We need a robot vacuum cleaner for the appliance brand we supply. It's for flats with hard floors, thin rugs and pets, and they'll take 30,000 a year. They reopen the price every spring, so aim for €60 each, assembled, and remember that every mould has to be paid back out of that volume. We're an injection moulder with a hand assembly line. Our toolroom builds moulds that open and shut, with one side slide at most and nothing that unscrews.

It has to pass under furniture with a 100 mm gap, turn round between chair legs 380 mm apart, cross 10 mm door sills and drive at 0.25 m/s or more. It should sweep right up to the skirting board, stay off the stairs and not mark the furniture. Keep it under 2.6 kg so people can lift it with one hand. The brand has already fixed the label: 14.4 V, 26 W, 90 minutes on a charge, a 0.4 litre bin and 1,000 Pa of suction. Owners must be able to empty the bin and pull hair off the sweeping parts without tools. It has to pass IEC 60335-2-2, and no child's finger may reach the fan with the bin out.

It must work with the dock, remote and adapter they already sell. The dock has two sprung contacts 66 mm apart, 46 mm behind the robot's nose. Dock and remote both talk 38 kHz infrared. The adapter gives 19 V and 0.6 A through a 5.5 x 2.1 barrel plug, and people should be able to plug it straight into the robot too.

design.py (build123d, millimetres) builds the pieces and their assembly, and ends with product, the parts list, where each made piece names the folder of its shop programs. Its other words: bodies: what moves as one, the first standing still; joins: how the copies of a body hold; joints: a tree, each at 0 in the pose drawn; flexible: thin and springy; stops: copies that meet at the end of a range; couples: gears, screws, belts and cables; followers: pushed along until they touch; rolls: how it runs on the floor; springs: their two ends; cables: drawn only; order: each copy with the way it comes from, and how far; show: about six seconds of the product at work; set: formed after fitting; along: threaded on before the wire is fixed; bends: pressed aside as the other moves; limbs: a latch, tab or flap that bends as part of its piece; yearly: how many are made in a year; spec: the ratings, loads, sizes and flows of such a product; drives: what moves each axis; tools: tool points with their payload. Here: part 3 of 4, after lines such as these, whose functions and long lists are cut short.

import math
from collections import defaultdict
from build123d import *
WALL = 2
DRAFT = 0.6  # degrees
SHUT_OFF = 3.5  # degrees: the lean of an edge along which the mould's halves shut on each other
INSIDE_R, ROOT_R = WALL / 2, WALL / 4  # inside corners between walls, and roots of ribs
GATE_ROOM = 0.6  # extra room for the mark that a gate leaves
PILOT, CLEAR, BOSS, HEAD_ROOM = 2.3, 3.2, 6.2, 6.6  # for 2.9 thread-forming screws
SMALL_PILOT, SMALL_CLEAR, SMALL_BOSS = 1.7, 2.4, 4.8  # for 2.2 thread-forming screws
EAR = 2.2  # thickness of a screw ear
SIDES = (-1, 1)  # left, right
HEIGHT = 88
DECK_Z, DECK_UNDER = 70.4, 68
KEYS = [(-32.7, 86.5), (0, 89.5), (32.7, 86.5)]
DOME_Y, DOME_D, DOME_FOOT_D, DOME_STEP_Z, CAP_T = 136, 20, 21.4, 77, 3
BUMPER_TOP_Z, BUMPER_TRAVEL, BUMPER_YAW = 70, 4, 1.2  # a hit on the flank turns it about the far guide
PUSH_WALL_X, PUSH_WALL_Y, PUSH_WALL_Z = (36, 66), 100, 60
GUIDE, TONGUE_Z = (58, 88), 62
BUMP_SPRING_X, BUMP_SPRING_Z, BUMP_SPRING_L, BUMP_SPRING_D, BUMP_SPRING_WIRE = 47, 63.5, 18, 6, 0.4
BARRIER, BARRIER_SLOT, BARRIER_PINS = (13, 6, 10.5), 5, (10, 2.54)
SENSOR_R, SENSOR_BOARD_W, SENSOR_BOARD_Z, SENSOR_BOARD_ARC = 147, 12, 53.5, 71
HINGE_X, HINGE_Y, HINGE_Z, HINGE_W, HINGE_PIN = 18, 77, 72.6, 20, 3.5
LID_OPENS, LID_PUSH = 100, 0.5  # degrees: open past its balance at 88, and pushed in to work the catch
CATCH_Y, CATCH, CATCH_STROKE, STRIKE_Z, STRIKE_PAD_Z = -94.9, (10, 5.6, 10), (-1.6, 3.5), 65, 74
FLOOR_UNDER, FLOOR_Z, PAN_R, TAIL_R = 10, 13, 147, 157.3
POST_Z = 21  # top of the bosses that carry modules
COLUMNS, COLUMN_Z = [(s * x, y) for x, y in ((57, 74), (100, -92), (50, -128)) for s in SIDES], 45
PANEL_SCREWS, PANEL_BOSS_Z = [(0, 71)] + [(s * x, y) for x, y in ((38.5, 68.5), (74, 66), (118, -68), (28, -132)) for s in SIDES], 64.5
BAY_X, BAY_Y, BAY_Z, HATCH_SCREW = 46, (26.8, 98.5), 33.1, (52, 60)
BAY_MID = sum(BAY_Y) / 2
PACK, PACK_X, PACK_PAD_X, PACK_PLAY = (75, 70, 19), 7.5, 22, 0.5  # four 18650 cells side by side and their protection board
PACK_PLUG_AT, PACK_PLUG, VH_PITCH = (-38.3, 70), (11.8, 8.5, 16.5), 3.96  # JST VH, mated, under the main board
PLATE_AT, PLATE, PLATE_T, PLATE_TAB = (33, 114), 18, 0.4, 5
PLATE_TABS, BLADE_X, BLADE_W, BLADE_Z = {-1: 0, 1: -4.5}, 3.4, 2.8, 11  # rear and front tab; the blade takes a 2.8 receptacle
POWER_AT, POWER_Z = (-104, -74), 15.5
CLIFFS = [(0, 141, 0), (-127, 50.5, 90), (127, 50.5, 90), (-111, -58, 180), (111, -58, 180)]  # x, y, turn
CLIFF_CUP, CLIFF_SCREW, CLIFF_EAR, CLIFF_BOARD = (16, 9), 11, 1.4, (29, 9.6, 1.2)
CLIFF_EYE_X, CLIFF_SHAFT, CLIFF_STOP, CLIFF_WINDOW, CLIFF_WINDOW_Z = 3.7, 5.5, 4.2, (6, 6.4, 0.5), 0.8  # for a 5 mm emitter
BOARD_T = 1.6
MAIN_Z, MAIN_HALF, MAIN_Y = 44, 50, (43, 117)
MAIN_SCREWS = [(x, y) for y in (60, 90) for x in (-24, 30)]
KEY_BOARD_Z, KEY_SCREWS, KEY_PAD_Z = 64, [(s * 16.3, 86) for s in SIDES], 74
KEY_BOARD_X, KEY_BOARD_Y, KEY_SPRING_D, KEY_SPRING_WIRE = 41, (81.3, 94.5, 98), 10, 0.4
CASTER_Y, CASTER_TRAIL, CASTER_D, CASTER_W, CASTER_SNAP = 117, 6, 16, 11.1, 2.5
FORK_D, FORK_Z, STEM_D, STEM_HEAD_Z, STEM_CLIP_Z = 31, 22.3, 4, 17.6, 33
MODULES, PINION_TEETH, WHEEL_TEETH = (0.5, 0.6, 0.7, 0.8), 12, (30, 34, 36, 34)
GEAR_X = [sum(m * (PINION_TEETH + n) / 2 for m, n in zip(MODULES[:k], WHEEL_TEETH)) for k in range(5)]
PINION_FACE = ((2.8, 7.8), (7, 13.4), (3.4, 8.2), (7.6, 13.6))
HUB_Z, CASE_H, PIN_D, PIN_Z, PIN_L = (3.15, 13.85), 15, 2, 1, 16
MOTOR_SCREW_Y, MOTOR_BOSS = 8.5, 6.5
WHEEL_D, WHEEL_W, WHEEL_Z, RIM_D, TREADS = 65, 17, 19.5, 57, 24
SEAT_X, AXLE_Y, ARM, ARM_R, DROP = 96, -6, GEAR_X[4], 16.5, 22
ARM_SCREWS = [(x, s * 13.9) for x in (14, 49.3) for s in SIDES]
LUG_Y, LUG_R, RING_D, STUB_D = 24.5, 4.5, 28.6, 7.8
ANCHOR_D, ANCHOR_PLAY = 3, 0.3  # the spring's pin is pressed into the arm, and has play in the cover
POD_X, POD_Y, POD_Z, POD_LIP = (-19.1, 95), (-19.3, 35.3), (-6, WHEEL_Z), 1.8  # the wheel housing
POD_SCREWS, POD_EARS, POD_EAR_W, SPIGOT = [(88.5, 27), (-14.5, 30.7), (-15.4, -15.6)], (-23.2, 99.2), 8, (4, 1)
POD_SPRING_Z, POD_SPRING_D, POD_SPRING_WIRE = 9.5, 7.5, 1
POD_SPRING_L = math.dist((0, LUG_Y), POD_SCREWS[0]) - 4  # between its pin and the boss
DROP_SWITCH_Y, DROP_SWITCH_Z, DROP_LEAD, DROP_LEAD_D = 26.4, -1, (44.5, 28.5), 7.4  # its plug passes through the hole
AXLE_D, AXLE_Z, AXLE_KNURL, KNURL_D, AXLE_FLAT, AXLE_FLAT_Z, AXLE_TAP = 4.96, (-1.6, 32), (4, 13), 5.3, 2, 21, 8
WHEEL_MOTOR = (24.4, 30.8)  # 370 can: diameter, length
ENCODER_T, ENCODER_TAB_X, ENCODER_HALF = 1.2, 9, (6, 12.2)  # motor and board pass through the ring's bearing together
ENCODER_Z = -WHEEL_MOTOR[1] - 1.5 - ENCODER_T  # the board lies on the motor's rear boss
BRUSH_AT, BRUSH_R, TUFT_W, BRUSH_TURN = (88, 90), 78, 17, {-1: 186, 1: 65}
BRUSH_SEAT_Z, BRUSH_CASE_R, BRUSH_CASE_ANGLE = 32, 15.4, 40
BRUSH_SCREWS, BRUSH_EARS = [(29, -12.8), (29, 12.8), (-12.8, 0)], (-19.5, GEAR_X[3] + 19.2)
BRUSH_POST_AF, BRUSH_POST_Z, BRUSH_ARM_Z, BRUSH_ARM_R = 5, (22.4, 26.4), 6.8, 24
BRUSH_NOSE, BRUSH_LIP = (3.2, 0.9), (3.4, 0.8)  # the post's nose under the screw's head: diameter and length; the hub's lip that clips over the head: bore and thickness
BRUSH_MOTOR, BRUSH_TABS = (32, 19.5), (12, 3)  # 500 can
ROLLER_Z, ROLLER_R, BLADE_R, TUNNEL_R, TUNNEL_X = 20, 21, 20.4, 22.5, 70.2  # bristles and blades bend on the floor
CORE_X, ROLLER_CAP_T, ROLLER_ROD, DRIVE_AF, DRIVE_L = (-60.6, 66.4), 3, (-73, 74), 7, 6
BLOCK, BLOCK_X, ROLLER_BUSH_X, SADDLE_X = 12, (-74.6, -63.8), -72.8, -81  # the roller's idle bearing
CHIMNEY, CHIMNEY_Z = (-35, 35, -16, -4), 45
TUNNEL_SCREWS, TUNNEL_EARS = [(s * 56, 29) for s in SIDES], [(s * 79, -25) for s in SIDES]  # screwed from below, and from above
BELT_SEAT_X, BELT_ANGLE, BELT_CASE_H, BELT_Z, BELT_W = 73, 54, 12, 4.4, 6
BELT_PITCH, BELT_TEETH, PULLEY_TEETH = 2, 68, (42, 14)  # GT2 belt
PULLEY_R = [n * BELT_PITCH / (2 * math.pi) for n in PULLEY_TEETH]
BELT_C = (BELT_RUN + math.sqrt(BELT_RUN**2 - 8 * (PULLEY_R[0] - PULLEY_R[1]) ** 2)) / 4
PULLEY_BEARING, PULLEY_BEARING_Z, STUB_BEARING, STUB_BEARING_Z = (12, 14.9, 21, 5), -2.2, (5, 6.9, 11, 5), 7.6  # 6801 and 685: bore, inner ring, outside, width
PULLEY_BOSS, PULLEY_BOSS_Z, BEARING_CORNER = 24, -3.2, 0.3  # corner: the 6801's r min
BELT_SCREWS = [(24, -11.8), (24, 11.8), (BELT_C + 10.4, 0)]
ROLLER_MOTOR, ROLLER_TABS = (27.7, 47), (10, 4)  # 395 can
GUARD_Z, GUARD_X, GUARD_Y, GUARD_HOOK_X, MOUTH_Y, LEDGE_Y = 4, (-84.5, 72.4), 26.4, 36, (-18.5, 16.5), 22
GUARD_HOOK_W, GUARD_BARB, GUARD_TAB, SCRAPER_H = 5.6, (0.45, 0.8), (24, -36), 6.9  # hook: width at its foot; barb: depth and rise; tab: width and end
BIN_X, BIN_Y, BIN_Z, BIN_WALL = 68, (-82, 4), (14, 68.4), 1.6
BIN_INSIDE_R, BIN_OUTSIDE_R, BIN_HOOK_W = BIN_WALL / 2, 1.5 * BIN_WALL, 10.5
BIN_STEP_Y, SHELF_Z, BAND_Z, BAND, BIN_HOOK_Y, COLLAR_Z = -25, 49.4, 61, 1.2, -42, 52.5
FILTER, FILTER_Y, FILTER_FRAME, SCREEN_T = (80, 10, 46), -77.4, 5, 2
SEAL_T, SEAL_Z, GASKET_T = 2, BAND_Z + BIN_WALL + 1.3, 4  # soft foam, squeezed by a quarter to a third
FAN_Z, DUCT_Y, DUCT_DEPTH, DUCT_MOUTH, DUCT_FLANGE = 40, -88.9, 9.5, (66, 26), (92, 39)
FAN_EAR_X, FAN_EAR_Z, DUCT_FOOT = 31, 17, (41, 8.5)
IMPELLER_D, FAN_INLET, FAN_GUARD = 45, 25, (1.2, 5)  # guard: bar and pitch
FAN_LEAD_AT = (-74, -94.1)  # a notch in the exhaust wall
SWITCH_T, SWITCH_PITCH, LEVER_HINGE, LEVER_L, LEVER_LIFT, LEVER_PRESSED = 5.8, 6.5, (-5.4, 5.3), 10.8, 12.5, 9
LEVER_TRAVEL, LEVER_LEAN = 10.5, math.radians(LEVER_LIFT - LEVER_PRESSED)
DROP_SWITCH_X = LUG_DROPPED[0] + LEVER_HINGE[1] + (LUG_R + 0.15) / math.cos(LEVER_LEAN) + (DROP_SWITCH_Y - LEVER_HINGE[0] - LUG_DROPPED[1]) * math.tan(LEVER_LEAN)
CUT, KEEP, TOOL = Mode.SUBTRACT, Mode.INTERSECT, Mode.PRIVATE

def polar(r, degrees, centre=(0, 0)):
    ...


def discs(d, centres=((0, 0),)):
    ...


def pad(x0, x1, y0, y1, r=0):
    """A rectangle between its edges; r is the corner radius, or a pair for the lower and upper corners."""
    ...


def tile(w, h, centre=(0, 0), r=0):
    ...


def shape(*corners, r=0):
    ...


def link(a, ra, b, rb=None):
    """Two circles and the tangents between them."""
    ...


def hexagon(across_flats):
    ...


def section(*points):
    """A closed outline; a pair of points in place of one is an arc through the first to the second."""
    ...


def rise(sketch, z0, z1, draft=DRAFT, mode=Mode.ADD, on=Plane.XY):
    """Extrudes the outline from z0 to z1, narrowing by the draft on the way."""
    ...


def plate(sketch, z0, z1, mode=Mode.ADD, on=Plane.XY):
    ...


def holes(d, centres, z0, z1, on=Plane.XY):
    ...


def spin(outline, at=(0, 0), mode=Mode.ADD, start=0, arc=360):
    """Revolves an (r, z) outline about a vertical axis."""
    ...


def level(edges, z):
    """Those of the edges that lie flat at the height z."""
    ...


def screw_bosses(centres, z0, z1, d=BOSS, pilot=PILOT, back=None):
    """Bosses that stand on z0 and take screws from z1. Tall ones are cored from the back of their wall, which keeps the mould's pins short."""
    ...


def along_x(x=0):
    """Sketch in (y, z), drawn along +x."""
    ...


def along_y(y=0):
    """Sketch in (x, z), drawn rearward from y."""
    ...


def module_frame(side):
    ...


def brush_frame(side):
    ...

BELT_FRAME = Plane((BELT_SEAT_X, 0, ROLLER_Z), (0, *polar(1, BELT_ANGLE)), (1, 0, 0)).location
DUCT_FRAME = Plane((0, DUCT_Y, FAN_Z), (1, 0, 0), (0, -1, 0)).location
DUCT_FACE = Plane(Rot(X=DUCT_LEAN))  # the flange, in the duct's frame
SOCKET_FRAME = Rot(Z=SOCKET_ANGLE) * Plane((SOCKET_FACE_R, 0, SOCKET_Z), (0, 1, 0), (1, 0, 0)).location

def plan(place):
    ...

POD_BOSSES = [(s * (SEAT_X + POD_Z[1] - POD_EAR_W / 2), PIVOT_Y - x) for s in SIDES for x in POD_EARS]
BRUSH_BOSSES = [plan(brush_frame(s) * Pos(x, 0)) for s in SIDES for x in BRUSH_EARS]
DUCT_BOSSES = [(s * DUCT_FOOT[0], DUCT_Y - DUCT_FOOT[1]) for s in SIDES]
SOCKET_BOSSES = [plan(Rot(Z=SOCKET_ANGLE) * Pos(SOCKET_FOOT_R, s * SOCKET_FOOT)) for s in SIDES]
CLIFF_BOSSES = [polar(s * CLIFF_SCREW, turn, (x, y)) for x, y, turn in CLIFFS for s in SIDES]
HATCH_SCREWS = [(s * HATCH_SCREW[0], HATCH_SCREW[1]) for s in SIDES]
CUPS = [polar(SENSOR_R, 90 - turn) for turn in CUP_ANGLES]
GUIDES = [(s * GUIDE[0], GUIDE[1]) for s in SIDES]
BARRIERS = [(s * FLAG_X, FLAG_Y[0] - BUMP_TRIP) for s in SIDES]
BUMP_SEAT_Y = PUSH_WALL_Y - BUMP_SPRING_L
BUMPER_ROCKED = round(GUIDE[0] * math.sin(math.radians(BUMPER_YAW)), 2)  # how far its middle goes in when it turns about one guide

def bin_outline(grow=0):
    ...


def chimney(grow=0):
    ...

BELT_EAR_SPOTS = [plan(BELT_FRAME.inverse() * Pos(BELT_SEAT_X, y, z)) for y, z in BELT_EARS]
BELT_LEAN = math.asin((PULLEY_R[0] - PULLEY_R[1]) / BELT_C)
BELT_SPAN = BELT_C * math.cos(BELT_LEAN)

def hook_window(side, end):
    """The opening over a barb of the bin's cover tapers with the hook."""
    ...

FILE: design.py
def make_bin_cover():
    """Two hooks hold it on the bin's band; two finger pockets lift the bin."""
    z0, z1, x, filter_top = BIN_Z[1], BIN_Z[1] + 1.8, BIN_X + BAND, BIN_Z[0] + BIN_WALL + FILTER[2] + 0.1
    hook = shape((x + 0.2, z1), (x + 1.5, z1), (x + 1.35, BAND_Z - 2.4), (x + 0.2, BAND_Z - 2.4), (x - 0.6, BAND_Z - 0.6), (x - 0.6, BAND_Z - 0.05), (x + 0.1, BAND_Z - 0.05))
    with BuildPart() as hooks:
        plate(hook, -BIN_HOOK_W, BIN_HOOK_W, on=along_y(BIN_HOOK_Y))
        mirror(about=Plane.YZ)
        rise(tile(200, BIN_HOOK_W, (0, BIN_HOOK_Y)), z1, BAND_Z - 3, SHUT_OFF, KEEP)
    with BuildPart() as cover:
        plate(bin_outline(BAND), z0, z1)
        rise(bin_outline(BAND - BIN_WALL - 0.15), z0, SEAL_Z)
        rise(bin_outline(-BIN_WALL - 0.2), SEAL_Z, z0, mode=CUT)
        fillet(level(cover.edges(Select.LAST), z0), BIN_INSIDE_R)
        rise(tile(FILTER[0] - 0.4, 1.6, (0, FILTER_Y + FILTER[1])), z0, filter_top)  # holds filter and screen down
        fillet(level(cover.edges(Select.LAST), z0), BIN_INSIDE_R)
        for s in SIDES:
            plate(tile(3, 16, (s * x, BIN_HOOK_Y), 0.8), z0, z1)
            add(hook_window(s, z0), mode=CUT)
            rise(tile(21, 31, (s * 15, BIN_HOOK_Y), 8), z0, z0 - 14, 2)
            fillet(level(cover.edges(Select.LAST), z0), BIN_INSIDE_R)
            fillet(level(cover.edges(), z0 - 14).filter_by(lambda edge: s * edge.center().X > 0), BIN_OUTSIDE_R)
            rise(tile(18, 28, (s * 15, BIN_HOOK_Y), 6.5), z1, z0 - 12.4, 2, CUT)
            fillet(level(cover.edges(Select.LAST), z0 - 12.4) + level(cover.edges(Select.LAST), z1), BIN_INSIDE_R)
        add(hooks.part.solids())
        rise(tile(6, 3, (0, FILTER_Y + FILTER[1])), filter_top, filter_top + GATE_ROOM, mode=CUT)  # for the screen's gate
    return cover.part


def make_bin_seal():
    with BuildPart() as seal:
        plate(bin_outline(BAND - BIN_WALL - 0.15).cut(bin_outline(-3)), 0, SEAL_T)
    return seal.part


def make_screen():
    """Coarse grid ahead of the filter. It tapers with the bin's guides, and wedges the filter onto its gasket."""
    w, h = FILTER[0], FILTER[2]
    top = SCREEN_T + h * math.tan(math.radians(DRAFT))
    with BuildSketch() as slots:
        with GridLocations(4, 13.4, 18, 3):
            Rectangle(2.8, 11.8)
    with BuildPart() as screen:
        plate(tile(w, h, r=1), 0, top)
        plate(shape((-h / 2, 0), (h / 2, 0), (h / 2, top), (-h / 2, SCREEN_T)), -w / 2, w / 2, KEEP, along_x())
        plate(slots.sketch, 0, top, CUT)
    return screen.part


def filter_frame():
    w, _, h = FILTER
    return tile(w, h, r=1).cut(tile(w - 2 * FILTER_FRAME, h - 2 * FILTER_FRAME, r=1))


def make_filter():
    w, deep, h = FILTER
    pleats = [((k / 60 - 0.5) * (w - 4), 0.9 + (deep - 1.8) * (k % 2)) for k in range(61)]
    with BuildPart() as unit:
        plate(filter_frame(), 0, deep)
        plate(shape(*[(x, z - 0.8) for x, z in pleats], *[(x, z + 0.8) for x, z in pleats[::-1]]), 2 - h / 2, h / 2 - 2, on=Plane.XZ)
    return unit.part


def make_filter_gasket():
    with BuildPart() as gasket:
        plate(filter_frame(), 0, GASKET_T)
    return gasket.part


def make_flap():
    """Thin rubber that the air lifts at 150 Pa, and that keeps the dust in when the fan stops; its front edge is glued."""
    with BuildPart() as flap:
        plate(pad(CHIMNEY[0] - 1.5, CHIMNEY[1] + 1.5, CHIMNEY[2] - 1.5, CHIMNEY[3] + 4.2, 2), 0, 0.5)
    return flap.part


def make_inlet_gasket():
    with BuildPart() as gasket:
        plate(chimney(4.1).cut(chimney()), 0, GASKET_T)
    return gasket.part


def make_duct_gasket():
    with BuildPart() as gasket:
        plate(tile(DUCT_MOUTH[0] + 10, DUCT_MOUTH[1] + 10, r=9).cut(tile(*DUCT_MOUTH, r=4)), 0, GASKET_T)
    return gasket.part


def make_battery_pad():
    with BuildPart() as foam:
        plate(tile(14, 50, r=3), 0, 3)
    return foam.part


def ahead_of_duct(mode=TOOL):
    return plate(tile(200, 200), -40, 0, mode, DUCT_FACE)


def make_fan_duct():
    """Plenum between bin and fan, behind a leaning flange; z runs rearward."""
    ears, y, (bar, pitch) = [(s * FAN_EAR_X, 0) for s in SIDES], POST_Z - FAN_Z, FAN_GUARD
    with BuildPart() as duct:
        rise(tile(*DUCT_FLANGE, r=1), -4, 6)
        plate(tile(200, 200), WALL, 20, CUT, DUCT_FACE)
        rise(tile(DUCT_MOUTH[0] + 2 * WALL + 0.2, DUCT_MOUTH[1] + 2 * WALL + 0.2, r=6), -4, DUCT_DEPTH)
        fillet(duct.edges(Select.LAST).filter_by(lambda edge: abs(DUCT_FACE.to_local_coords(edge @ 0.5).Z - WALL) < 0.01), INSIDE_R)
        fillet(level(duct.edges(), DUCT_DEPTH), WALL)
        rise(tile(DUCT_MOUTH[0] + 0.1, DUCT_MOUTH[1] + 0.1, r=4), -4, DUCT_DEPTH - WALL, mode=CUT)
        fillet(level(duct.edges(), DUCT_DEPTH - WALL), INSIDE_R)
        plate(discs(33.4).cut(discs(30.1), *[pad(-20, 20, s * 12, s * 20) for s in SIDES]), DUCT_DEPTH, DUCT_DEPTH + 3)  # centres the fan's inlet
        holes(FAN_INLET, [(0, 0)], 0, DUCT_DEPTH)
        for guard in (tile(FAN_INLET + 1, bar), *[tile(bar, FAN_INLET + 1, ((k - 1.5) * pitch, 0)) for k in range(4)]):  # no child's finger reaches the impeller
            plate(guard, DUCT_DEPTH - WALL, DUCT_DEPTH)
        screw_bosses(ears, DUCT_DEPTH - 0.8, FAN_EAR_Z)
        for s in SIDES:  # slotted feet
            x, z = s * DUCT_FOOT[0], DUCT_FOOT[1]
            rise(pad(x - 4.4, x + 4.4, y - 0.09, y + EAR + 0.09), -1.5, z + 4)
            plate(link((x, z), CLEAR / 2, (x, z + 8), CLEAR / 2 + 0.15), 0, 30, CUT, Plane.XZ)
        ahead_of_duct(CUT)
    return duct.part


def make_fan():
    """Scroll, ears and brushless motor of the bought blower; the scroll is deeper than the impeller, and runs round the motor. z = 0 at its inlet."""
    def scroll(grow, mouth):
        return section((mouth, 25.7 + grow), (0, 25.7 + grow), (polar(25.2 + grow, 180), (0, -24.2 - grow)), (polar(23.8 + grow, -35), polar(23.5 + grow, 26 - 2.5 * grow)), (mouth, 10.3 - grow))

    z = FAN_EAR_Z - DUCT_DEPTH
    with BuildPart() as fan:
        plate(discs(30), 0, 4)
        plate(scroll(1.5, 27), 4, 26)
        plate(link((-FAN_EAR_X, 0), 3.8, (FAN_EAR_X, 0)), z, z + WALL)
        plate(scroll(0, 28), 5.5, 24.5, CUT)
        plate(discs(30), 16, 42)
        fillet(fan.edges().group_by(Axis.Z)[-1], 1.5)
        holes(FAN_INLET, [(0, 0)], 0, 6)
        holes(3.05, [(0, 0)], 16, 36)
        holes(CLEAR, [(s * FAN_EAR_X, 0) for s in SIDES], z, z + WALL)
    return fan.part


def make_impeller():
    r = IMPELLER_D / 2
    blade = section(polar(10, 0), (polar(16, 24), polar(r - 0.1, 40)), polar(r - 0.1, 43), (polar(16, 28.5), polar(10, 7)))
    with BuildPart() as impeller:
        plate(discs(IMPELLER_D), 14, 15.5)
        spin(shape((0, 9), (2.5, 9), (7, 14), (0, 14)))
        for k in range(9):
            plate(Rot(Z=k * 360 / 9) * blade, 6.2, 14)
        plate(discs(3), 15.5, 35.8)
    return impeller.part


# ======== Boards, bare
PACK_PLUG_PINS = [k * VH_PITCH for k in (-1, 0, 1)]
BARRIER_LEGS = [(s * BARRIER_PINS[0] / 2, t * BARRIER_PINS[1] / 2) for s in SIDES for t in SIDES]


def main_outline():
    (y0, y1), x = MAIN_Y, MAIN_HALF
    return [(-x, y0), (x, y0), (x, y1 - 18.5), (x - 14, y1 - 4.5), (x - 14, y1), (14 - x, y1), (14 - x, y1 - 4.5), (-x, y1 - 18.5)]


def make_main_board():
    with BuildPart() as board:
        plate(shape(*main_outline()), 0, BOARD_T)
        holes(CLEAR, MAIN_SCREWS, 0, BOARD_T)
        holes(1.7, [(PACK_PLUG_AT[0] + x, PACK_PLUG_AT[1]) for x in PACK_PLUG_PINS], 0, BOARD_T)
        holes(0.8, [(x + u, y + v) for x, y in BARRIERS for u, v in BARRIER_LEGS], 0, BOARD_T)
    return board.part


def key_outline():
    """Its front corners are cut back for the bumper's flags."""
    (y0, y1, y2), x = KEY_BOARD_Y, KEY_BOARD_X
    return [(-x, y0), (x, y0), (x, y1), (x - 8, y1), (x - 12, y2), (12 - x, y2), (8 - x, y1), (-x, y1)]


def make_key_board():
    with BuildPart() as board:
        plate(shape(*key_outline()), 0, BOARD_T)
        holes(SMALL_CLEAR, KEY_SCREWS, 0, BOARD_T)
    return board.part


RECEIVER_LEGS = [(k * 2.54, DOME_Y) for k in (-1, 0, 1)]


def bumper_board_outline():
    r0, r1, a = SENSOR_R - SENSOR_BOARD_W / 2, SENSOR_R + SENSOR_BOARD_W / 2, SENSOR_BOARD_ARC
    return [polar(r0, 90 - a), polar(r1, 90 - a), ((0, r1), polar(r1, 90 + a)), polar(r0, 90 + a), (polar(r0, 130), polar(r0, 99)),
            (-17, DOME_Y - 11), (17, DOME_Y - 11), polar(r0, 81), (polar(r0, 50), polar(r0, 90 - a))]


def make_bumper_board():
    with BuildPart() as board:
        plate(section(*bumper_board_outline()), 0, BOARD_T)
        holes(CLEAR, CUPS, 0, BOARD_T)
        holes(0.9, RECEIVER_LEGS, 0, BOARD_T)
    return board.part


def make_cliff_board():
    with BuildPart() as board:
        plate(tile(*CLIFF_BOARD[:2]), 0, CLIFF_BOARD[2])
        holes(SMALL_CLEAR, [(s * CLIFF_SCREW, 0) for s in SIDES], 0, CLIFF_BOARD[2])
    return board.part


ENCODER_OUTLINE = [plan(Rot(Z=turn) * Pos(ENCODER_HALF[1], s * ENCODER_HALF[0])) for turn in range(0, 360, 90) for s in SIDES]


def make_encoder_board():
    with BuildPart() as board:
        plate(shape(*ENCODER_OUTLINE), 0, ENCODER_T)
        holes(3.2, [(0, 0)], 0, ENCODER_T)
        holes(1.8, [(s * ENCODER_TAB_X, 0) for s in SIDES], 0, ENCODER_T)
    return board.part


# ======== Bought parts and springs
def can_motor(size, boss=MOTOR_BOSS, shaft=2, screw=(3, MOTOR_SCREW_Y), tabs=(ENCODER_TAB_X, 4.5)):
    """Can motor; its front lies on z = 0."""
    d, length = size
    with BuildPart() as motor:
        plate(discs(d), 0, 2.5 - length)
        fillet(motor.edges().group_by(Axis.Z)[-1], 0.9)
        plate(discs(d - 1), 2.5 - length, -length)
        plate(discs(boss), 1.7, -length - 1.5)
        for s in SIDES:
            plate(tile(0.4, 1.6, (s * tabs[0], 0)), -length, -length - tabs[1])
        holes(shaft + 0.04, [(0, 0)], 2, -length - 2)
        holes(screw[0], [(0, s * screw[1]) for s in SIDES], 0, -3.5)
    return motor.part


def pin(d, z0, z1, edge=0.2):
    """Motor shafts and ISO 2338 pins."""
    with BuildPart() as rod:
        plate(discs(d), z0, z1)
        chamfer(rod.edges().filter_by(GeomType.CIRCLE), edge)
    return rod.part


def knurled(rod, d, z0, z1):
    with BuildPart() as shaft:
        add(rod)
        plate(shape(*[polar(d / 2 + (0.035 if k % 2 else -0.05), 15 * k) for k in range(24)]), z0, z1)
    return shaft.part


def ring(bore, outside, length, edge=0):
    """Bushes, washers, the encoder's magnet and coil springs."""
    with BuildPart() as tube:
        plate(discs(outside).cut(discs(bore)), 0, length)
        if edge:
            chamfer(tube.edges().filter_by(GeomType.CIRCLE), edge)
    return tube.part


def pan_screw(d, length, head, high, pointed=True):
    """Pan head with a cross recess."""
    r, tip = d / 2, [(0.1 * d, -length), (d / 2, 0.8 * d - length)] if pointed else [(0.38 * d, -length), (d / 2, 0.12 * d - length)]
    with BuildPart() as screw:
        spin(shape((0, -length), *tip, (r, 0), (head / 2, 0), (head / 2, 0.5 * high), (0.32 * head, high), (0, high)))
        for turn in (0, 90):
            plate(Rot(Z=turn) * tile(0.5 * head, 0.12 * head), 0.45 * high, high, CUT)
    return screw.part


def make_e_clip():
    with BuildPart() as clip:
        plate(discs(7).cut(discs(3.2), shape((0, -1.35), (4, -1.6), (4, 1.6), (0, 1.35))), 0, 0.6)
    return clip.part


def make_lever_switch():
    """Case and terminals of the lever switch."""
    with BuildPart() as case:
        plate(pad(-6.4, 6.4, -1.5, 5, 0.4), 0, SWITCH_T)
        holes(2.1, [(s * SWITCH_PITCH / 2, 0) for s in SIDES], 0, SWITCH_T)
        plate(discs(1.5, [LEVER_HINGE]), 0, SWITCH_T)  # ears of the lever's hinge
        holes(1.6, [LEVER_HINGE], 1.2, SWITCH_T - 1.2)
        holes(0.8, [LEVER_HINGE], 0.3, SWITCH_T - 0.3)
        for x in (-5.08, 0, 5.08):
            plate(pad(x - 0.25, x + 0.25, -5, -1.5), 2.3, 3.5)
    return case.part


def make_switch_lever():
    """Drawn about its hinge."""
    with BuildPart() as lever:
        plate(discs(1.2), 1.3, SWITCH_T - 1.3)
        plate(discs(0.7), 0.4, SWITCH_T - 0.4)
        plate(pad(0, LEVER_L, -0.15, 0.15), 1.3, SWITCH_T - 1.3)
    return lever.part


def make_main_switch():
    """Rocker switch 15 x 10.5; its rim seats on z = 0."""
    with BuildPart() as housing:
        plate(tile(15, 10.5, r=1), 0, 1.5)
        plate(tile(13.2, 8.2), 0, -10.5)
        for s in SIDES:  # snap wedges
            plate(shape((s * 6.55, -1.8), (s * 7.3, -2.4), (s * 6.55, -6.8)), -1.9, 1.9, on=Plane.XZ)
        plate(tile(11.2, 6.8), -4, 1.5, CUT)
        holes(1.3, [(0, 0.75)], -3.85, 3.85, Plane.XZ)
        for x in (0, 5):
            plate(tile(0.8, 2.8, (x, 0)), -10.5, -16.5)
    return housing.part


def make_rocker():
    """Drawn level, about its pivot."""
    with BuildPart() as rocker:
        plate(shape((0, 1.05), (5, 2), (5.3, 0), (5, -2), (-5, -2), (-5.3, 0), (-5, 2)), -3.25, 3.25, on=Plane.XZ)
        plate(discs(1.2), -3.8, 3.8, on=Plane.XZ)
    return rocker.part


def make_charging_socket():
    """Panel socket for a 5.5 x 2.1 barrel plug, with an M8 x 1 neck."""
    with BuildPart() as jack:
        spin(shape((0, -9), (3.25, -9), (3.25, -8), (4, -8), (4, 0), (5, 0), (5, 2), (2.85, 2), (2.85, -7), (1.05, -7), (1.05, 0.5), (0, 0.5)))
        for s in SIDES:
            plate(tile(0.4, 2, (s * 2.6, 0)), -9, -13)
    return jack.part


def make_socket_nut():
    with BuildPart() as nut:
        plate(hexagon(13), 0, 4)
        holes(8, [(0, 0)], 0, 4)
    return nut.part

def make_battery():
    w, length, h = PACK
    with BuildPart() as pack:
        plate(tile(w, h, (0, h / 2), h / 2 - 0.5), -length / 2, length / 2, on=along_y())
    return pack.part


def make_battery_connector():
    """Header and latched plug, drawn mated; it hangs from z = 0."""
    w, t, length = PACK_PLUG
    with BuildPart() as pair:
        plate(tile(w, t, r=0.5), -length, 0)
        plate(tile(5, 2, (0, -t / 2 - 1)), 0.5 - length, -5)  # the plug's latch
        for x in PACK_PLUG_PINS:
            plate(tile(1.14, 1.14, (x, 0)), 0, 3.7)
    return pair.part


def make_light_barrier():
    """The beam crosses its slot 8 above z = 0."""
    w, t, h = BARRIER
    with BuildPart() as barrier:
        plate(tile(w, t), 0, h)
        plate(tile(BARRIER_SLOT, t), 3, h, CUT)
        for leg in BARRIER_LEGS:
            plate(tile(0.5, 0.5, leg), -3, 0)
    return barrier.part


def make_infrared_receiver():
    """38 kHz infrared receiver on long legs, its lens upward; z = 0 at their ends."""
    with BuildPart() as receiver:
        plate(tile(6.4, 7), 19, 22)
        spin(section((0, 22), (2.2, 22), ((1.56, 23.56), (0, 24.2))))
        for x, _ in RECEIVER_LEGS:
            plate(tile(0.55, 0.55, (x, 0)), 0, 19)
    return receiver.part


def make_wheel_motor():
    return can_motor(WHEEL_MOTOR)


def make_wheel_motor_shaft():
    return knurled(pin(2, ENCODER_Z - 5, 10.5), 2, 3.2, PINION_FACE[0][1])


def make_brush_motor():
    return can_motor(BRUSH_MOTOR, tabs=BRUSH_TABS)


def make_brush_motor_shaft():
    return knurled(pin(2, -BRUSH_MOTOR[1] - 1, 10.5), 2, 3.2, PINION_FACE[0][1])


def make_roller_motor():
    return can_motor(ROLLER_MOTOR, 10, 2.3, (2.5, 8), ROLLER_TABS)


def make_roller_motor_shaft():
    return knurled(pin(2.3, -ROLLER_MOTOR[1] - 1, BELT_CASE_H), 2.3, BELT_Z + 0.2, BELT_Z + BELT_W)


def make_encoder_magnet():
    return ring(2.06, 12, 3, 0.2)


def make_axle_bush():
    return ring(5, 9, 5, 0.3)


def make_brush_bush():
    return ring(6, 10, 6, 0.3)


def make_roller_bush():
    return ring(4, 8, 8, 0.3)


def bearing_ring(sizes, outer):
    bore, inner, outside, width = sizes
    return ring(inner + 0.1, outside, width, 0.3) if outer else ring(bore, inner, width)


def make_pulley_bearing():
    return bearing_ring(PULLEY_BEARING, outer=True)


def make_pulley_bearing_inner_ring():
    with BuildPart() as inner:
        add(bearing_ring(PULLEY_BEARING, outer=False))
        chamfer(inner.edges().filter_by(GeomType.CIRCLE).group_by(SortBy.RADIUS)[0], BEARING_CORNER)
    return inner.part


def make_stub_bearing():
    return bearing_ring(STUB_BEARING, outer=True)


def make_stub_bearing_inner_ring():
    return bearing_ring(STUB_BEARING, outer=False)


def make_dust_seal():
    return ring(6, 10, 1)


def make_guide_washer():
    return ring(3.2, 9, 0.8)


def make_gear_pin():
    return pin(PIN_D, 0, PIN_L)


def make_steel_pin():
    return pin(ANCHOR_D, 0, PIN_L)


def make_caster_pin():
    return pin(3, 0, PIN_L)


def make_screw():
    return pan_screw(2.9, 9.5, 5.5, 2.4)


def make_short_screw():
    return pan_screw(2.9, 6.5, 5.5, 2.4)


def make_small_screw():
    return pan_screw(2.2, 6.5, 4.2, 1.83)


def make_sensor_screw():
    return pan_screw(2.2, 9.5, 4.2, 1.83)


def make_switch_screw():
    return pan_screw(2, 10, 3.6, 1.5)


def make_motor_screw():
    return pan_screw(3, 5, 5.6, 2.4, pointed=False)


def make_roller_motor_screw():
    return pan_screw(2.5, 5, 5, 2.1, pointed=False)


def make_wheel_screw():
    return pan_screw(2.5, 8, 5, 2.1, pointed=False)


def coil(outer, wire, length):
    return ring(outer - 2 * wire, outer, length)


def make_suspension_spring():
    return coil(POD_SPRING_D, POD_SPRING_WIRE, POD_SPRING_L)


def make_bumper_spring():
    return coil(BUMP_SPRING_D, BUMP_SPRING_WIRE, BUMP_SPRING_L)


def make_key_spring():
    return coil(KEY_SPRING_D, KEY_SPRING_WIRE, KEY_PAD_Z - KEY_BOARD_Z)


# ======== Where each copy sits, what it moves with, and how it goes in
SPOTS, BODIES = defaultdict(list), defaultdict(list, frame=[])
JOINS, JOINTS, STOPS, COUPLES, FOLLOWERS, SPRINGS, DRIVES = ([] for _ in range(7))
HERE, FLIP = Location(), Rot(X=180)
ABOVE, BELOW = (0, 0, 1), (0, 0, -1)
NAME = {-1: "left", 1: "right"}


def xyz(place):
    return [round(v, 3) for v in place.position]


def way(frame, local=ABOVE):
    return [round(v, 4) for v in (frame * Pos(*local)).position - frame.position]


def put(piece, *places, body="frame"):
    """Places copies of a piece, and returns their names."""
    places = places or (HERE,)
    copies = [f"{piece}-{len(SPOTS[piece]) + k + 1}" for k in range(len(places))]
    SPOTS[piece] += places
    BODIES[body] += copies
    return copies


def row(piece, centres, z, frame=HERE, turned=HERE, body="frame"):
    return put(piece, *[frame * Pos(x, y, z) * turned for x, y in centres], body=body)


def join(kind, host, copies):
    JOINS.extend([copy, host[0], kind] for copy in copies)


def step(copies, come_from, travel):
    return {"put": copies, "from": list(come_from), "travel": travel}


def group(name, first, steps, come_from, travel):
    """Built aside on its first copy, and then put in as one."""
    return [{"group": name, "steps": [{"put": first}, *steps]}, step(["@" + name], come_from, travel)]


def hinge(name, on, place, axis, **more):
    JOINTS.append({"name": name, "type": "hinge", "on": on, "moves": name, "at": xyz(place), "axis": list(axis), **more})


def spring(piece, start, end, ends=("frame", "frame")):
    copy = put(piece, Plane(start, z_dir=Vector(end) - Vector(start)).location)
    SPRINGS.append({"copy": copy[0], "from": [ends[0], list(start)], "to": [ends[1], list(end)]})
    return copy


def lever_switch(name, place, pressed_by):
    case = put("Lever switch", place)
    lever = put("Switch lever", place * Pos(*LEVER_HINGE) * Rot(Z=LEVER_LIFT), body=name)
    hinge(name, "frame", place * Pos(*LEVER_HINGE, SWITCH_T / 2), way(place, BELOW), range=[0, LEVER_TRAVEL])
    FOLLOWERS.append({"joint": name, "between": [lever[0], pressed_by[0]], "toward": -1})
    return case + lever


def gear_train(joint, frame, carrier, case, motor, output, turn, axis, rating, on_tail=()):
    """Motor, pinion and compound gears that drive the output gear; returns the motor's copies and the steps. What sits on its tail is fitted first."""
    stages, out = (4 if motor == "Wheel motor" else 3), way(frame)
    stator = put(motor, frame, body=carrier)
    shaft = put(motor + " shaft", frame, body=joint + " rotor")
    fixing = row("Motor screw", [(0, s * MOTOR_SCREW_Y) for s in SIDES], WALL, frame, body=carrier)
    pins = row("Gear pin", [(x, 0) for x in GEAR_X[1:stages]], PIN_Z, frame, body=carrier)
    gears, driven, driven_joint = {}, output, joint
    for k in reversed(range(stages)):
        piece, teeth = ("Pinion", "First gear", "Second gear", "Third gear")[k], WHEEL_TEETH[k]
        name = f"{joint} {piece.lower() if k else 'rotor'}"
        turn = (180 + 180 / teeth - turn) * teeth / PINION_TEETH % 360
        gears[k] = put(piece, frame * Pos(GEAR_X[k], 0) * Rot(Z=turn), body=name)
        hinge(name, carrier, frame * Pos(GEAR_X[k], 0, CASE_H / 2), axis)
        COUPLES.append({"follows": name, "drive": driven_joint, "ratio": -teeth / PINION_TEETH, "between": [gears[k][0], driven[0]]})
        driven, driven_joint = gears[k], name
    join("press", case, pins)
    join("press", shaft, gears[0])
    DRIVES.append({"joint": joint, "by": stator + shaft, **rating})
    behind = way(frame, BELOW)
    unit = group(joint + " motor", stator + shaft, [step([copy], behind, 10) for copy in on_tail], behind, 20) if on_tail else [step(stator + shaft, behind, 20)]
    steps = [step(pins, out, 20), *unit, step(fixing, out, 20)]
    return stator, shaft, steps + [step(gears[k], out, 20) for k in (0, 1, 3) if k in gears], step(gears[2], out, 20)


def drop_switch_frame(side):
    """The arm's lug presses the lever over the last 4 mm of the wheel's drop."""
    turned = Pos(Z=SWITCH_T) * Rot(Z=-90) * FLIP if side < 0 else Rot(Z=90)
    return module_frame(side) * Pos(DROP_SWITCH_X, -side * DROP_SWITCH_Y, DROP_SWITCH_Z) * turned


def encoder_frame(side):
    """Its parts face away from the motor, the socket uppermost."""
    return module_frame(side) * Pos(Z=ENCODER_Z + ENCODER_T) * Rot(Z=90 + 90 * side) * FLIP


def wheel_module(side):
    hand, frame, up = NAME[side], module_frame(side), -side
    swing, turning, out, inward = hand + " arm", hand + " wheel", way(frame), way(frame, BELOW)
    hub, forward = frame * Pos(ARM, 0), (-1, 0, 0)
    hinge(swing, "frame", frame, (1, 0, 0), range=[0, DROP], lifted=True)
    hinge(turning, swing, hub * Pos(Z=WHEEL_Z + WHEEL_W / 2), forward)
    arm, arm_cover = (put(f"{hand.title()} {piece}", frame, body=swing) for piece in ("arm", "arm cover"))
    pod, pod_cover = (put(f"{hand.title()} wheel {piece}", frame) for piece in ("housing", "cover"))
    axle, gear, wheel, tyre = (put(piece, hub, body=turning) for piece in ("Axle", "Axle gear", "Wheel", "Tyre"))
    inner, outer = (put("Axle bush", hub * Pos(Z=z), body=swing) for z in (-2, CASE_H - 1))
    anchor = put("Steel pin", frame * Pos(0, up * LUG_Y, PIN_Z), body=swing)
    encoder = put("Encoder board", encoder_frame(side), body=swing)
    magnet = put("Encoder magnet", frame * Pos(Z=ENCODER_Z - 5), body=turning + " rotor")
    motor, shaft, train, second = gear_train(turning, frame, swing, arm, "Wheel motor", gear, 0, forward, {"rated": 0.15, "peak": 0.6, "speed": 530}, encoder + magnet)
    switch = lever_switch(hand + " drop switch", drop_switch_frame(side), arm)
    lug, boss = (Vector(xyz(frame * Pos(x, up * y, POD_SPRING_Z))) for x, y in ((0, LUG_Y), POD_SCREWS[0]))
    start, end = (tuple(lug + (boss - lug).normalized() * s) for s in (1.5, 1.5 + POD_SPRING_L))
    coil = spring("Suspension spring", start, end, (swing, "frame"))
    for kind, host, copies in (("press", arm, inner + anchor), ("press", arm_cover, outer), ("press", axle, gear), ("overmould", wheel, tyre),
                               ("solder", motor, encoder), ("glue", shaft, magnet)):
        join(kind, host, copies)
    STOPS.extend([{"joint": swing, "at": 0, "between": arm + pod}, {"joint": swing, "at": DROP, "between": arm_cover + pod_cover}])
    gearbox = [step(inner + anchor, out, 20), *train, second, *group(hand + " axle", axle, [step(gear, inward, 20)], out, 25),
               *group(hand + " arm cover", arm_cover, [step(outer, inward, 10)], out, 25),
               step(row("Small screw", ARM_SCREWS, CASE_H + WALL, frame, body=swing), out, 12)]
    module = [step(switch, out, 25), step(row("Switch screw", [(DROP_SWITCH_X, up * (DROP_SWITCH_Y + SWITCH_PITCH / 2))], DROP_SWITCH_Z + SWITCH_T, frame), out, 25),
              *group(hand + " gearbox", arm, gearbox, out, 65), step(coil, out, 25),
              *group(hand + " tyred wheel", wheel, [{"put": tyre, "in_place": "poured"}], out, 20),
              step(put("Wheel screw", hub * Pos(Z=AXLE_Z[1] + WALL), body=turning), out, 15), step(pod_cover, out, 25),
              step(row("Small screw", [(x, up * y) for x, y in POD_SCREWS], POD_Z[1] + WALL + SPIGOT[1], frame), out, 12)]
    return [*group(hand + " wheel module", pod, module, ABOVE, 70), step(row("Screw", [p for p in POD_BOSSES if p[0] * side > 0], POST_Z + EAR), ABOVE, 55)]


def side_brush(side):
    """Returns the steps of the drive, and those of the brush."""
    name, frame, axis = NAME[side] + " brush", brush_frame(side), (0, 0, side)
    output, foot = frame * Pos(GEAR_X[3], 0), Pos(side * BRUSH_AT[0], BRUSH_AT[1]) * Rot(Z=BRUSH_TURN[side])
    turn = 90 - side * (90 + BRUSH_CASE_ANGLE) - BRUSH_TURN[side]
    hinge(name, "frame", output * Pos(Z=CASE_H), axis)
    case, cover = put("Brush case", frame), put("Brush cover", frame)
    gear, hub = put("Brush gear", output * Rot(Z=turn), body=name), put("Brush hub", foot, body=name)
    tufts = put("Tuft", *[foot * Rot(Z=angle) for angle in (0, 120, 240)], body=name)
    bush, seal = put("Brush bush", output * Pos(Z=CASE_H - 1)), put("Dust seal", output * Pos(Z=CASE_H + 5))
    _, _, train, second = gear_train(name, frame, "frame", case, "Brush motor", gear, turn, axis, {"rated": 0.03, "peak": 0.12, "speed": 900})
    join("press", cover, bush)
    join("overmould", hub, tufts)
    gearbox = [*train, step(gear, BELOW, 30), second, *group(name + " cover", cover, [step(seal, ABOVE, 12), step(bush, ABOVE, 12)], BELOW, 20),
               step(row("Small screw", BRUSH_SCREWS, CASE_H + WALL, frame), BELOW, 12)]
    drive = [*group(name + " drive", case, gearbox, ABOVE, 60), step(row("Screw", [p for p in BRUSH_BOSSES if p[0] * side > 0], BRUSH_SEAT_Z), ABOVE, 40)]
    screw = put("Small screw", foot * Pos(Z=BRUSH_SEAT_Z - BRUSH_POST_Z[1] - BRUSH_NOSE[1]) * FLIP, body=name)
    join("snap", screw, hub)  # the screw stays in the post when the brush is pulled off
    return drive, [step(screw, BELOW, 15), *group(name + " head", tufts, [{"put": hub, "in_place": "poured"}], BELOW, 20)]


ROLLER_MOTOR_FRAME = BELT_FRAME * Pos(BELT_C, 0)


def roller_module():
    """Returns the steps of the drive, and those of the roller and its guard."""
    out, inward = way(BELT_FRAME), way(BELT_FRAME, BELOW)
    large, small = (Rot(Z=90 - math.degrees(BELT_LEAN + s / r)) for s, r in zip((-BELT_PITCH / 2, BELT_PITCH / 2 - BELT_SPAN), PULLEY_R))
    along = BELT_FRAME * large * Pos(Z=-BELT_SEAT_X)
    hinge("roller", "frame", along, inward)  # it sweeps rearward, against the scraper and up the chimney
    hinge("roller rotor", "frame", ROLLER_MOTOR_FRAME, inward)
    housing, guard, gasket = put("Roller housing"), put("Roller guard"), put("Inlet gasket", Pos(Z=CHIMNEY_Z))
    case, cover, belt = (put(piece, BELT_FRAME) for piece in ("Belt case", "Belt cover", "Belt"))
    motor, shaft = put("Roller motor", ROLLER_MOTOR_FRAME), put("Roller motor shaft", ROLLER_MOTOR_FRAME, body="roller rotor")
    pulley, pinion = put("Roller pulley", BELT_FRAME * large, body="roller"), put("Motor pulley", ROLLER_MOTOR_FRAME * small, body="roller rotor")
    core, rod = put("Roller core", along, body="roller"), put("Roller rod", along, body="roller")
    strips = [copy for piece, turn in (("Roller blade", 0), ("Bristle strip", 90)) for copy in put(piece, along * Rot(Z=turn), along * Rot(Z=turn + 180), body="roller")]
    idle, driven = put("Idle cap", along * Pos(Z=CORE_X[0]) * FLIP, body="roller"), put("Drive cap", along * Pos(Z=CORE_X[1]), body="roller")
    block, bush = put("End block", along_x().location * Pos(0, ROLLER_Z)), put("Roller bush", along * Pos(Z=ROLLER_BUSH_X))
    main, stub = (put(piece, BELT_FRAME * Pos(Z=z)) + put(piece + " inner ring", BELT_FRAME * Pos(Z=z), body="roller")
                  for piece, z in (("Pulley bearing", PULLEY_BEARING_Z), ("Stub bearing", STUB_BEARING_Z)))
    scraper = put("Scraper", along_y(MOUTH_Y[0] + 1).location * Pos(0, SCRAPER_H / 2))
    for kind, host, copies in (("press", shaft, pinion), ("press", case, main[:1]), ("press", pulley, main[1:] + stub[1:]), ("press", block, bush), ("glue", core, rod + idle + driven),
                               ("glue", housing, gasket), ("glue", guard, scraper), ("snap", ["Chassis-1"], guard)):
        join(kind, host, copies)
    COUPLES.append({"follows": "roller rotor", "drive": "roller", "between": pinion + pulley, "belt": belt[0]})
    DRIVES.append({"joint": "roller", "by": motor + shaft, "rated": 0.03, "peak": 0.15, "speed": 6600})
    belt_drive = [step(motor + shaft, inward, 20), step(row("Roller motor screw", [(0, s * 8) for s in SIDES], WALL, ROLLER_MOTOR_FRAME), out, 15),
                  step(main, out, 20), step(pulley, out, 20), step(stub, out, 15), step(belt, out, 15), step(pinion, out, 15), step(cover, out, 10),
                  step(row("Small screw", BELT_SCREWS, BELT_CASE_H + 1.6, BELT_FRAME), out, 12)]
    module = [*group("belt drive", case, belt_drive, out, 60), step(row("Screw", BELT_EAR_SPOTS, WALL, BELT_FRAME), out, 25), step(gasket, ABOVE, 25)]
    drive = [*group("roller module", housing, module, ABOVE, 60), step(row("Screw", TUNNEL_EARS, ROLLER_Z + EAR), ABOVE, 50),
             step(row("Screw", TUNNEL_SCREWS, ROLLER_Z - WALL, turned=FLIP), BELOW, 25)]
    brush = [step(strips, inward, 140), step(idle, inward, 15), step(driven, out, 15),
             *group("roller spindle", block, [step(bush, inward, 12), step(rod, inward, 150)], inward, 150)]
    return drive, [group("roller brush", core, brush, BELOW, 45)[0], {"put": ["@roller brush"], "path": [[0.1 - DRIVE_L, 0, 0], [0, 0, -45]]},
                   *group("guard", guard, [step(scraper, ABOVE, 20)], BELOW, 25)]


FAN_FRAME = DUCT_FRAME * Pos(Z=DUCT_DEPTH)


def fan_module():
    rear = way(DUCT_FRAME)
    duct, gasket = put("Fan duct", DUCT_FRAME), put("Duct gasket", DUCT_FRAME * DUCT_FACE.location * Pos(Z=-GASKET_T))
    fan = put("Fan", FAN_FRAME) + put("Impeller", FAN_FRAME, body="fan")
    hinge("fan", "frame", FAN_FRAME * Pos(Z=20), way(FAN_FRAME, BELOW))  # it turns the way that its scroll widens
    join("glue", duct, gasket)
    DRIVES.append({"joint": "fan", "by": fan, "rated": 0.005, "peak": 0.011, "speed": 114000})
    steps = [step(fan, rear, 20), step(row("Screw", [(s * FAN_EAR_X, 0) for s in SIDES], FAN_EAR_Z + WALL, DUCT_FRAME), rear, 40), step(gasket, (0, 1, 0), 10)]
    return [*group("fan module", duct, steps, ABOVE, 60), step(row("Screw", DUCT_BOSSES, POST_Z + EAR), ABOVE, 50)]


def dust_bin():
    middle = BIN_Z[0] + BIN_WALL + FILTER[2] / 2
    tub, cover = put("Bin", body="bin"), put("Bin cover", body="bin")
    flap, seal = put("Flap", Pos(Z=COLLAR_Z), body="bin"), put("Bin seal", Pos(Z=SEAL_Z - SEAL_T), body="bin")
    fine = put("Filter", along_y(FILTER_Y + FILTER[1]).location * Pos(0, middle), body="bin")
    gasket = put("Filter gasket", along_y(FILTER_Y).location * Pos(0, middle), body="bin")
    screen = put("Screen", along_y(FILTER_Y + FILTER[1]).location * Pos(0, middle) * Rot(Y=180), body="bin")
    JOINTS.append({"name": "bin", "type": "slide", "on": "frame", "moves": "bin", "at": [0, BIN_HOOK_Y, BIN_Z[0]], "axis": list(ABOVE),
                   "range": [0, 70], "comes_out": True, "holds_by": "hand", "after": {"lid": LID_OPENS}})
    STOPS.append({"joint": "bin", "at": 0, "between": tub + ["Chassis-1"]})
    for kind, host, copies in (("glue", tub, flap), ("glue", fine, gasket), ("glue", cover, seal), ("snap", tub, cover)):
        join(kind, host, copies)
    steps = [step(flap, ABOVE, 25), *group("fine filter", fine, [step(gasket, (0, -1, 0), 10)], ABOVE, 60), step(screen, ABOVE, 60),
             *group("sealed cover", cover, [step(seal, BELOW, 15)], ABOVE, 20)]
    return group("dust bin", tub, steps, ABOVE, 70)


def caster():
    post, axle = Pos(0, CASTER_Y), along_x().location * Pos(CASTER_Y - CASTER_TRAIL, CASTER_D / 2)
    hinge("caster", "frame", post * Pos(Z=FORK_Z), ABOVE)
    hinge("caster roller", "caster", axle, (-1, 0, 0))
    fork, stem = put("Caster fork", post, body="caster"), put("Caster stem", post * Pos(Z=STEM_HEAD_Z), body="caster")
    pin, roller = put("Caster pin", axle * Pos(Z=-PIN_L / 2), body="caster"), put("Caster roller", axle, body="caster roller")
    clip = put("E-clip", post * Pos(Z=STEM_CLIP_Z + 0.07), body="caster")
    join("press", fork, stem)
    join("snap", fork, pin)
    join("snap", stem, clip)
    return [*group("caster wheel", fork, [step(stem, BELOW, 35), *group("pinned roller", roller, [step(pin, (1, 0, 0), 25)], BELOW, 20)], BELOW, 35), step(clip, (-1, 0, 0), 10)]


POWER_FRAME = Pos(*POWER_AT, POWER_Z) * FLIP
CLIFF_FRAMES = [Pos(x, y, POST_Z) * Rot(Z=turn) for x, y, turn in CLIFFS]
CLIFF_BOARD_SEAT = Pos(Z=CLIFF_EAR + CLIFF_BOARD[2]) * FLIP
JACK_FRAME = SOCKET_FRAME * Pos(Z=-4)
PACK_PLUG_FRAME = Pos(*PACK_PLUG_AT, MAIN_Z)


def chassis_fittings():
    chassis, out = put("Chassis"), way(SOCKET_FRAME)
    plates = row("Charging plate", [(s * PLATE_AT[0], PLATE_AT[1]) for s in SIDES], FLOOR_UNDER)
    power = put("Main switch", POWER_FRAME) + put("Rocker", POWER_FRAME * Pos(Z=0.75) * Rot(Y=11), body="main switch")
    hinge("main switch", "frame", POWER_FRAME * Pos(Z=0.75), way(POWER_FRAME, (0, -1, 0)), range=[0, 22], holds_by=power)
    foam = row("Battery pad", [(PACK_X + s * PACK_PAD_X, BAY_MID) for s in SIDES], BAY_Z - 3)
    cliffs = []
    for k, frame in enumerate(CLIFF_FRAMES):
        cup = put("Cliff cup", frame)
        windows = row("Cliff window", [(s * CLIFF_EYE_X, 0) for s in SIDES], FLOOR_UNDER - POST_Z + CLIFF_WINDOW_Z - CLIFF_WINDOW[2], frame)
        join("glue", cup, windows)
        cliffs += group(f"cliff cup {k + 1}", cup, [step(windows, BELOW, 5)], ABOVE, 25)
    join("stake", chassis, plates)  # their tabs are bent over
    join("snap", chassis, power[:1])
    join("glue", chassis, foam)
    socket = [step(put("Charging socket", JACK_FRAME), out, 20), step(put("Socket nut", JACK_FRAME * Pos(Z=-6)), way(SOCKET_FRAME, BELOW), 20)]
    return [{"put": chassis}, step(plates, BELOW, 15), step(power, BELOW, 25), step(foam, BELOW, 30),
            *cliffs, step(put("Cliff board", *[frame * CLIFF_BOARD_SEAT for frame in CLIFF_FRAMES]), ABOVE, 20),
            step(row("Sensor screw", CLIFF_BOSSES, POST_Z + CLIFF_EAR + CLIFF_BOARD[2]), ABOVE, 20),
            *group("socket", put("Socket holder", SOCKET_FRAME), socket, ABOVE, 30), step(row("Screw", SOCKET_BOSSES, POST_Z + EAR), ABOVE, 25)]


BUMPER_BOARD_FRAME = Pos(Z=SENSOR_BOARD_Z + BOARD_T) * Rot(Y=180)  # parts underneath, behind the window
KEY_BOARD_FRAME = Pos(Z=KEY_BOARD_Z) * Rot(Y=180)  # parts underneath, springs on top


def controller():
    board, connector, barriers = put("Main board", Pos(Z=MAIN_Z)), put("Battery connector", PACK_PLUG_FRAME), row("Light barrier", BARRIERS, MAIN_Z + BOARD_T)
    join("solder", board, connector + barriers)
    return [*group("controller", board, [step(connector, BELOW, 10), step(barriers, ABOVE, 10)], ABOVE, 30), step(row("Screw", MAIN_SCREWS, MAIN_Z + BOARD_T), ABOVE, 20)]


def top_shell():
    housing, rim, panel, lid = put("Housing"), put("Rim"), put("Top panel"), put("Lid", body="lid")
    catch, jaws = put("Lid catch", Pos(0, CATCH_Y, DECK_Z)), put("Catch jaws", Pos(0, CATCH_Y, STRIKE_Z), body="catch")
    hinge("lid", "frame", Pos(0, HINGE_Y, HINGE_Z), (-1, 0, 0), range=[-LID_PUSH, LID_OPENS], holds_by=jaws + lid)
    JOINTS.append({"name": "catch", "type": "slide", "on": "frame", "moves": "catch", "at": [0, CATCH_Y, STRIKE_Z], "axis": list(ABOVE), "range": list(CATCH_STROKE)})
    FOLLOWERS.append({"joint": "catch", "between": jaws + lid, "toward": 1})
    STOPS.extend([{"joint": "lid", "at": -LID_PUSH, "between": lid + housing}, {"joint": "lid", "at": LID_OPENS, "between": lid + panel}])
    keys, key_springs = put("Key board", KEY_BOARD_FRAME), row("Key spring", KEYS, KEY_BOARD_Z)
    shell, window, strip, top = (put(piece, body="bumper") for piece in ("Bumper", "Bumper window", "Bumper strip", "Bumper top"))
    dome = put("Dome", Pos(0, DOME_Y, BUMPER_TOP_Z - WALL), body="bumper")
    cap = put("Dome cap", Pos(0, DOME_Y, HEIGHT - CAP_T), body="bumper")
    board = put("Bumper board", BUMPER_BOARD_FRAME, body="bumper")
    receiver = put("Infrared receiver", Pos(0, DOME_Y, SENSOR_BOARD_Z - 1), body="bumper")
    JOINTS.append({"name": "bumper", "type": "turn-slide", "on": "frame", "moves": "bumper", "at": [0, GUIDE[1], TONGUE_Z + WALL / 2], "axis": [0, -1, 0], "about": list(ABOVE),
                   "range": {"slide": [0, BUMPER_TRAVEL], "turn": [-BUMPER_YAW, BUMPER_YAW]}, "after": {"bumper.slide": BUMPER_ROCKED}})
    STOPS.extend([{"joint": "bumper.slide", "at": 0, "between": top + housing}, {"joint": "bumper.slide", "at": BUMPER_TRAVEL, "between": shell + ["Chassis-1"]}])
    coils = [spring("Bumper spring", (s * BUMP_SPRING_X, BUMP_SEAT_Y, BUMP_SPRING_Z), (s * BUMP_SPRING_X, PUSH_WALL_Y, BUMP_SPRING_Z), ("frame", "bumper"))[0] for s in SIDES]
    for kind, host, copies in (("snap", housing, catch), ("solder", keys, key_springs), ("glue", shell, window + strip),
                               ("glue", dome, top + cap), ("solder", board, receiver)):
        join(kind, host, copies)
    bumper = [step(strip, (0, 1, 0), 30), step(window, BELOW, 45), *group("crescent", top, [step(dome, BELOW, 25), step(cap, ABOVE, 10)], ABOVE, 20),
              *group("bumper sensors", board, [step(receiver, ABOVE, 10)], (0, 0, -1), 45), step(row("Screw", CUPS, SENSOR_BOARD_Z, turned=FLIP, body="bumper"), BELOW, 45)]
    washer_z = TONGUE_Z - 0.15 - 0.8
    steps = [step(catch + jaws, ABOVE, 15), step(lid, ABOVE, 30), step(rim, ABOVE, 20), step(panel, ABOVE, 25), step(row("Screw", PANEL_SCREWS, PANEL_BOSS_Z - WALL, turned=FLIP), BELOW, 60),
             *group("keys", keys, [step(key_springs, ABOVE, 10)], BELOW, 25), step(row("Small screw", KEY_SCREWS, KEY_BOARD_Z - BOARD_T, turned=FLIP), BELOW, 20),
             *group("front bumper", shell, bumper, BELOW, 75),
             step(row("Guide washer", GUIDES, washer_z), BELOW, 20), step(row("Short screw", GUIDES, washer_z, turned=FLIP), BELOW, 20), step(coils, BELOW, 20)]
    return [*group("top shell", housing, steps, ABOVE, 70), step(row("Screw", COLUMNS, COLUMN_Z - WALL, turned=FLIP), BELOW, 50)]


ORDER = chassis_fittings() + caster()
ROLLER_DRIVE, ROLLER_BRUSH = roller_module()
BRUSH_DRIVES, BRUSH_HEADS = (sum(steps, []) for steps in zip(*map(side_brush, SIDES)))
ORDER += ROLLER_DRIVE + wheel_module(-1) + wheel_module(1) + BRUSH_DRIVES + fan_module()
ORDER += controller()
ORDER += dust_bin() + top_shell()
ORDER += [step(put("Battery", Pos(PACK_X, BAY_MID, FLOOR_UNDER + WALL)), BELOW, 30), step(put("Battery hatch"), BELOW, 10), step(row("Screw", HATCH_SCREWS, FLOOR_Z, turned=FLIP), BELOW, 15)]
ORDER += ROLLER_BRUSH + BRUSH_HEADS

# ======== Wiring
# The main board's sockets: x, y, turn, pins, pitch (JST GH, PH and XH). Sockets that must not be swapped differ in series or pins.
SOCKETS = {"charger": (46, 72, 270, 2, 2.5), "plates": (-20, 113, 0, 2, 2.5), "fan": (-15.5, 47, 180, 4, 2), "keys": (0.5, 47, 180, 8, 2),
           "roller": (17, 47, 180, 3, 2.5), "bumper": (0, 113, 0, 9, 2), "front cliff": (20, 113, 0, 3, 2)}
for s in SIDES:
    SOCKETS[NAME[s] + " brush"] = (s * 31, 113, 0, 2, 2)
    SOCKETS[NAME[s] + " rear cliff"] = (s * 37, 47, 180, 3, 1.25)
    for what, y, pins, pitch in (("wheel", 52, 5, 2), ("drop", 63, 2, 1.25), ("cliff", 83, 3, 2)):
        SOCKETS[f"{NAME[s]} {what}"] = (s * 46, y, 180 + s * 90, pins, pitch)
SWITCH_SOCKET = (-27, 53)  # a JST VH that lies flat, its mouth at the rear edge
ENCODER_SOCKET_Y, KEY_SOCKET_Y, BUMPER_SOCKET_Y = -8.8, 95, DOME_Y - 7.5
PLUG_Z, LOOM_Z, POWER_WIRE = MAIN_Z + BOARD_T + 2, 57, 1.8
CABLES = []


def lead(d, colour, corners, start="frame"):
    """Straight runs between corners that are rounded to 3.3 diameters; the first end is fast to the body start."""
    points = [Vector(corner) for corner in corners]
    runs = [(b - a).normalized() for a, b in zip(points, points[1:])]
    through = [(points[0], runs[0])]
    for corner, before, after in zip(points[1:], runs, runs[1:]):
        reach = 3.3 * d * math.tan(math.radians(before.get_angle(after) / 2))
        through += [(corner - before * reach, before), (corner + after * reach, after)]
    through.append((points[-1], runs[-1]))
    if start == "bumper":
        del through[1:3]  # the free loop
    elif start != "frame":
        del through[1], through[2:-3]
    CABLES.append({"d": d, "finish": colour + " plastic",
                   "through": [[start if k == 0 else "frame", [round(v, 2) for v in at], [round(v, 3) for v in run]] for k, (at, run) in enumerate(through)]})


def plug(socket, pin, z):
    """The last two corners of a lead: over the socket, and in it."""
    x, y, turn, pins, pitch = SOCKETS[socket]
    x, y = polar((pin - (pins + 1) / 2) * pitch, turn, (x, y))
    return [(x, y, z), (x, y, PLUG_Z)]


def wires(socket, d, starts, corners=(), z=LOOM_Z, body="frame", pins=None):
    """One wire from each start, which is its first corners; they run on side by side."""
    for k, first in enumerate(starts):
        beside = Vector(0.6, 0.6, 0.8) * d * (k - (len(starts) - 1) / 2)
        colour = "red" if k == 0 else "black" if k == len(starts) - 1 else ("yellow", "white", "blue", "green")[k % 4]
        lead(d, colour, [*first, *[Vector(corner) + beside for corner in corners], *plug(socket, pins[k] if pins else k + 1, z + beside.Z * bool(corners))], body)


def from_tabs(frame, tabs, out):
    """Starts on tabs, given in the frame, with a straight run out."""
    return [[xyz(frame * Pos(*tab)), xyz(frame * Pos(*tab) * Pos(*out))] for tab in tabs]


def from_socket(frame, pins, pitch, out):
    """Starts in a row along the frame's x, pin 1 first, which leave along its z."""
    return from_tabs(frame, [((k - (pins - 1) / 2) * pitch, 0, 0) for k in range(pins)], (0, 0, out))


# The pack's own lead lies beside it, under the fingers' room
for k, (colour, (end, bend)) in enumerate(zip(("red", "white", "black"), from_socket(PACK_PLUG_FRAME * Pos(Z=-PACK_PLUG[2]), 3, VH_PITCH, -12))):
    y = BAY_Y[0] + 9 + 3 * k
    lead(POWER_WIRE, colour, [end, bend, (bend[0], y + 10, bend[2]), (PACK_X - PACK[0] / 2 + 1, y - 2, bend[2] + 2)])
for s, colour, tab in zip(SIDES, ("red", "black"), from_tabs(POWER_FRAME, [(0, 0, -16.5), (5, 0, -16.5)], (0, 0, -18))):
    x, z = SWITCH_SOCKET[0] + s * VH_PITCH / 2, MAIN_Z + BOARD_T + 4.5
    lead(POWER_WIRE, colour, [*tab, (-84, -54, 50 - s), (-84, 24 - 2 * s, 50 - s), (x, 27 - 2 * s, z), (x, SWITCH_SOCKET[1] - 5, z)])
wires("charger", 1.2, from_tabs(JACK_FRAME, [(2.6, 0, -13), (-2.6, 0, -13)], (0, 0, -7)), [(119, -64, 40), (142, -48, 40), (142, 34, 40), (119, 86, 42), (86, 84, 52), (66, 66, 57)], z=60)
wires("plates", 1.2, [[(s * PLATE_AT[0] + BLADE_X, PLATE_AT[1] + PLATE / 2 + 1.5 * PLATE_T, z) for z in (FLOOR_UNDER + BLADE_Z, 39)] for s in SIDES], [(-21, 122, 40), (-21, 122, 60)], z=60)
wires("roller", 1.3, from_tabs(ROLLER_MOTOR_FRAME, [(t * ROLLER_TABS[0], 0, -ROLLER_MOTOR[1] - ROLLER_TABS[1]) for t in SIDES], (0, 0, -9)), [(15, 37, 60.5)], z=60.5, pins=(1, 3))
notch = [(FAN_LEAD_AT[0] + 4 * s, FAN_LEAD_AT[1] - 8.5 * s, FLOOR_Z + 7.5) for s in (1, -1)]
wires("fan", 1.1, from_socket(FAN_FRAME * Pos(-15, 0, 34) * Rot(Y=-90), 4, 1.2, 16), [(-46, -114, 26), *notch, (-79, -66, 55), (-79, 16, 55), (-56, 29, 59), (-20, 31, 59)], z=59)
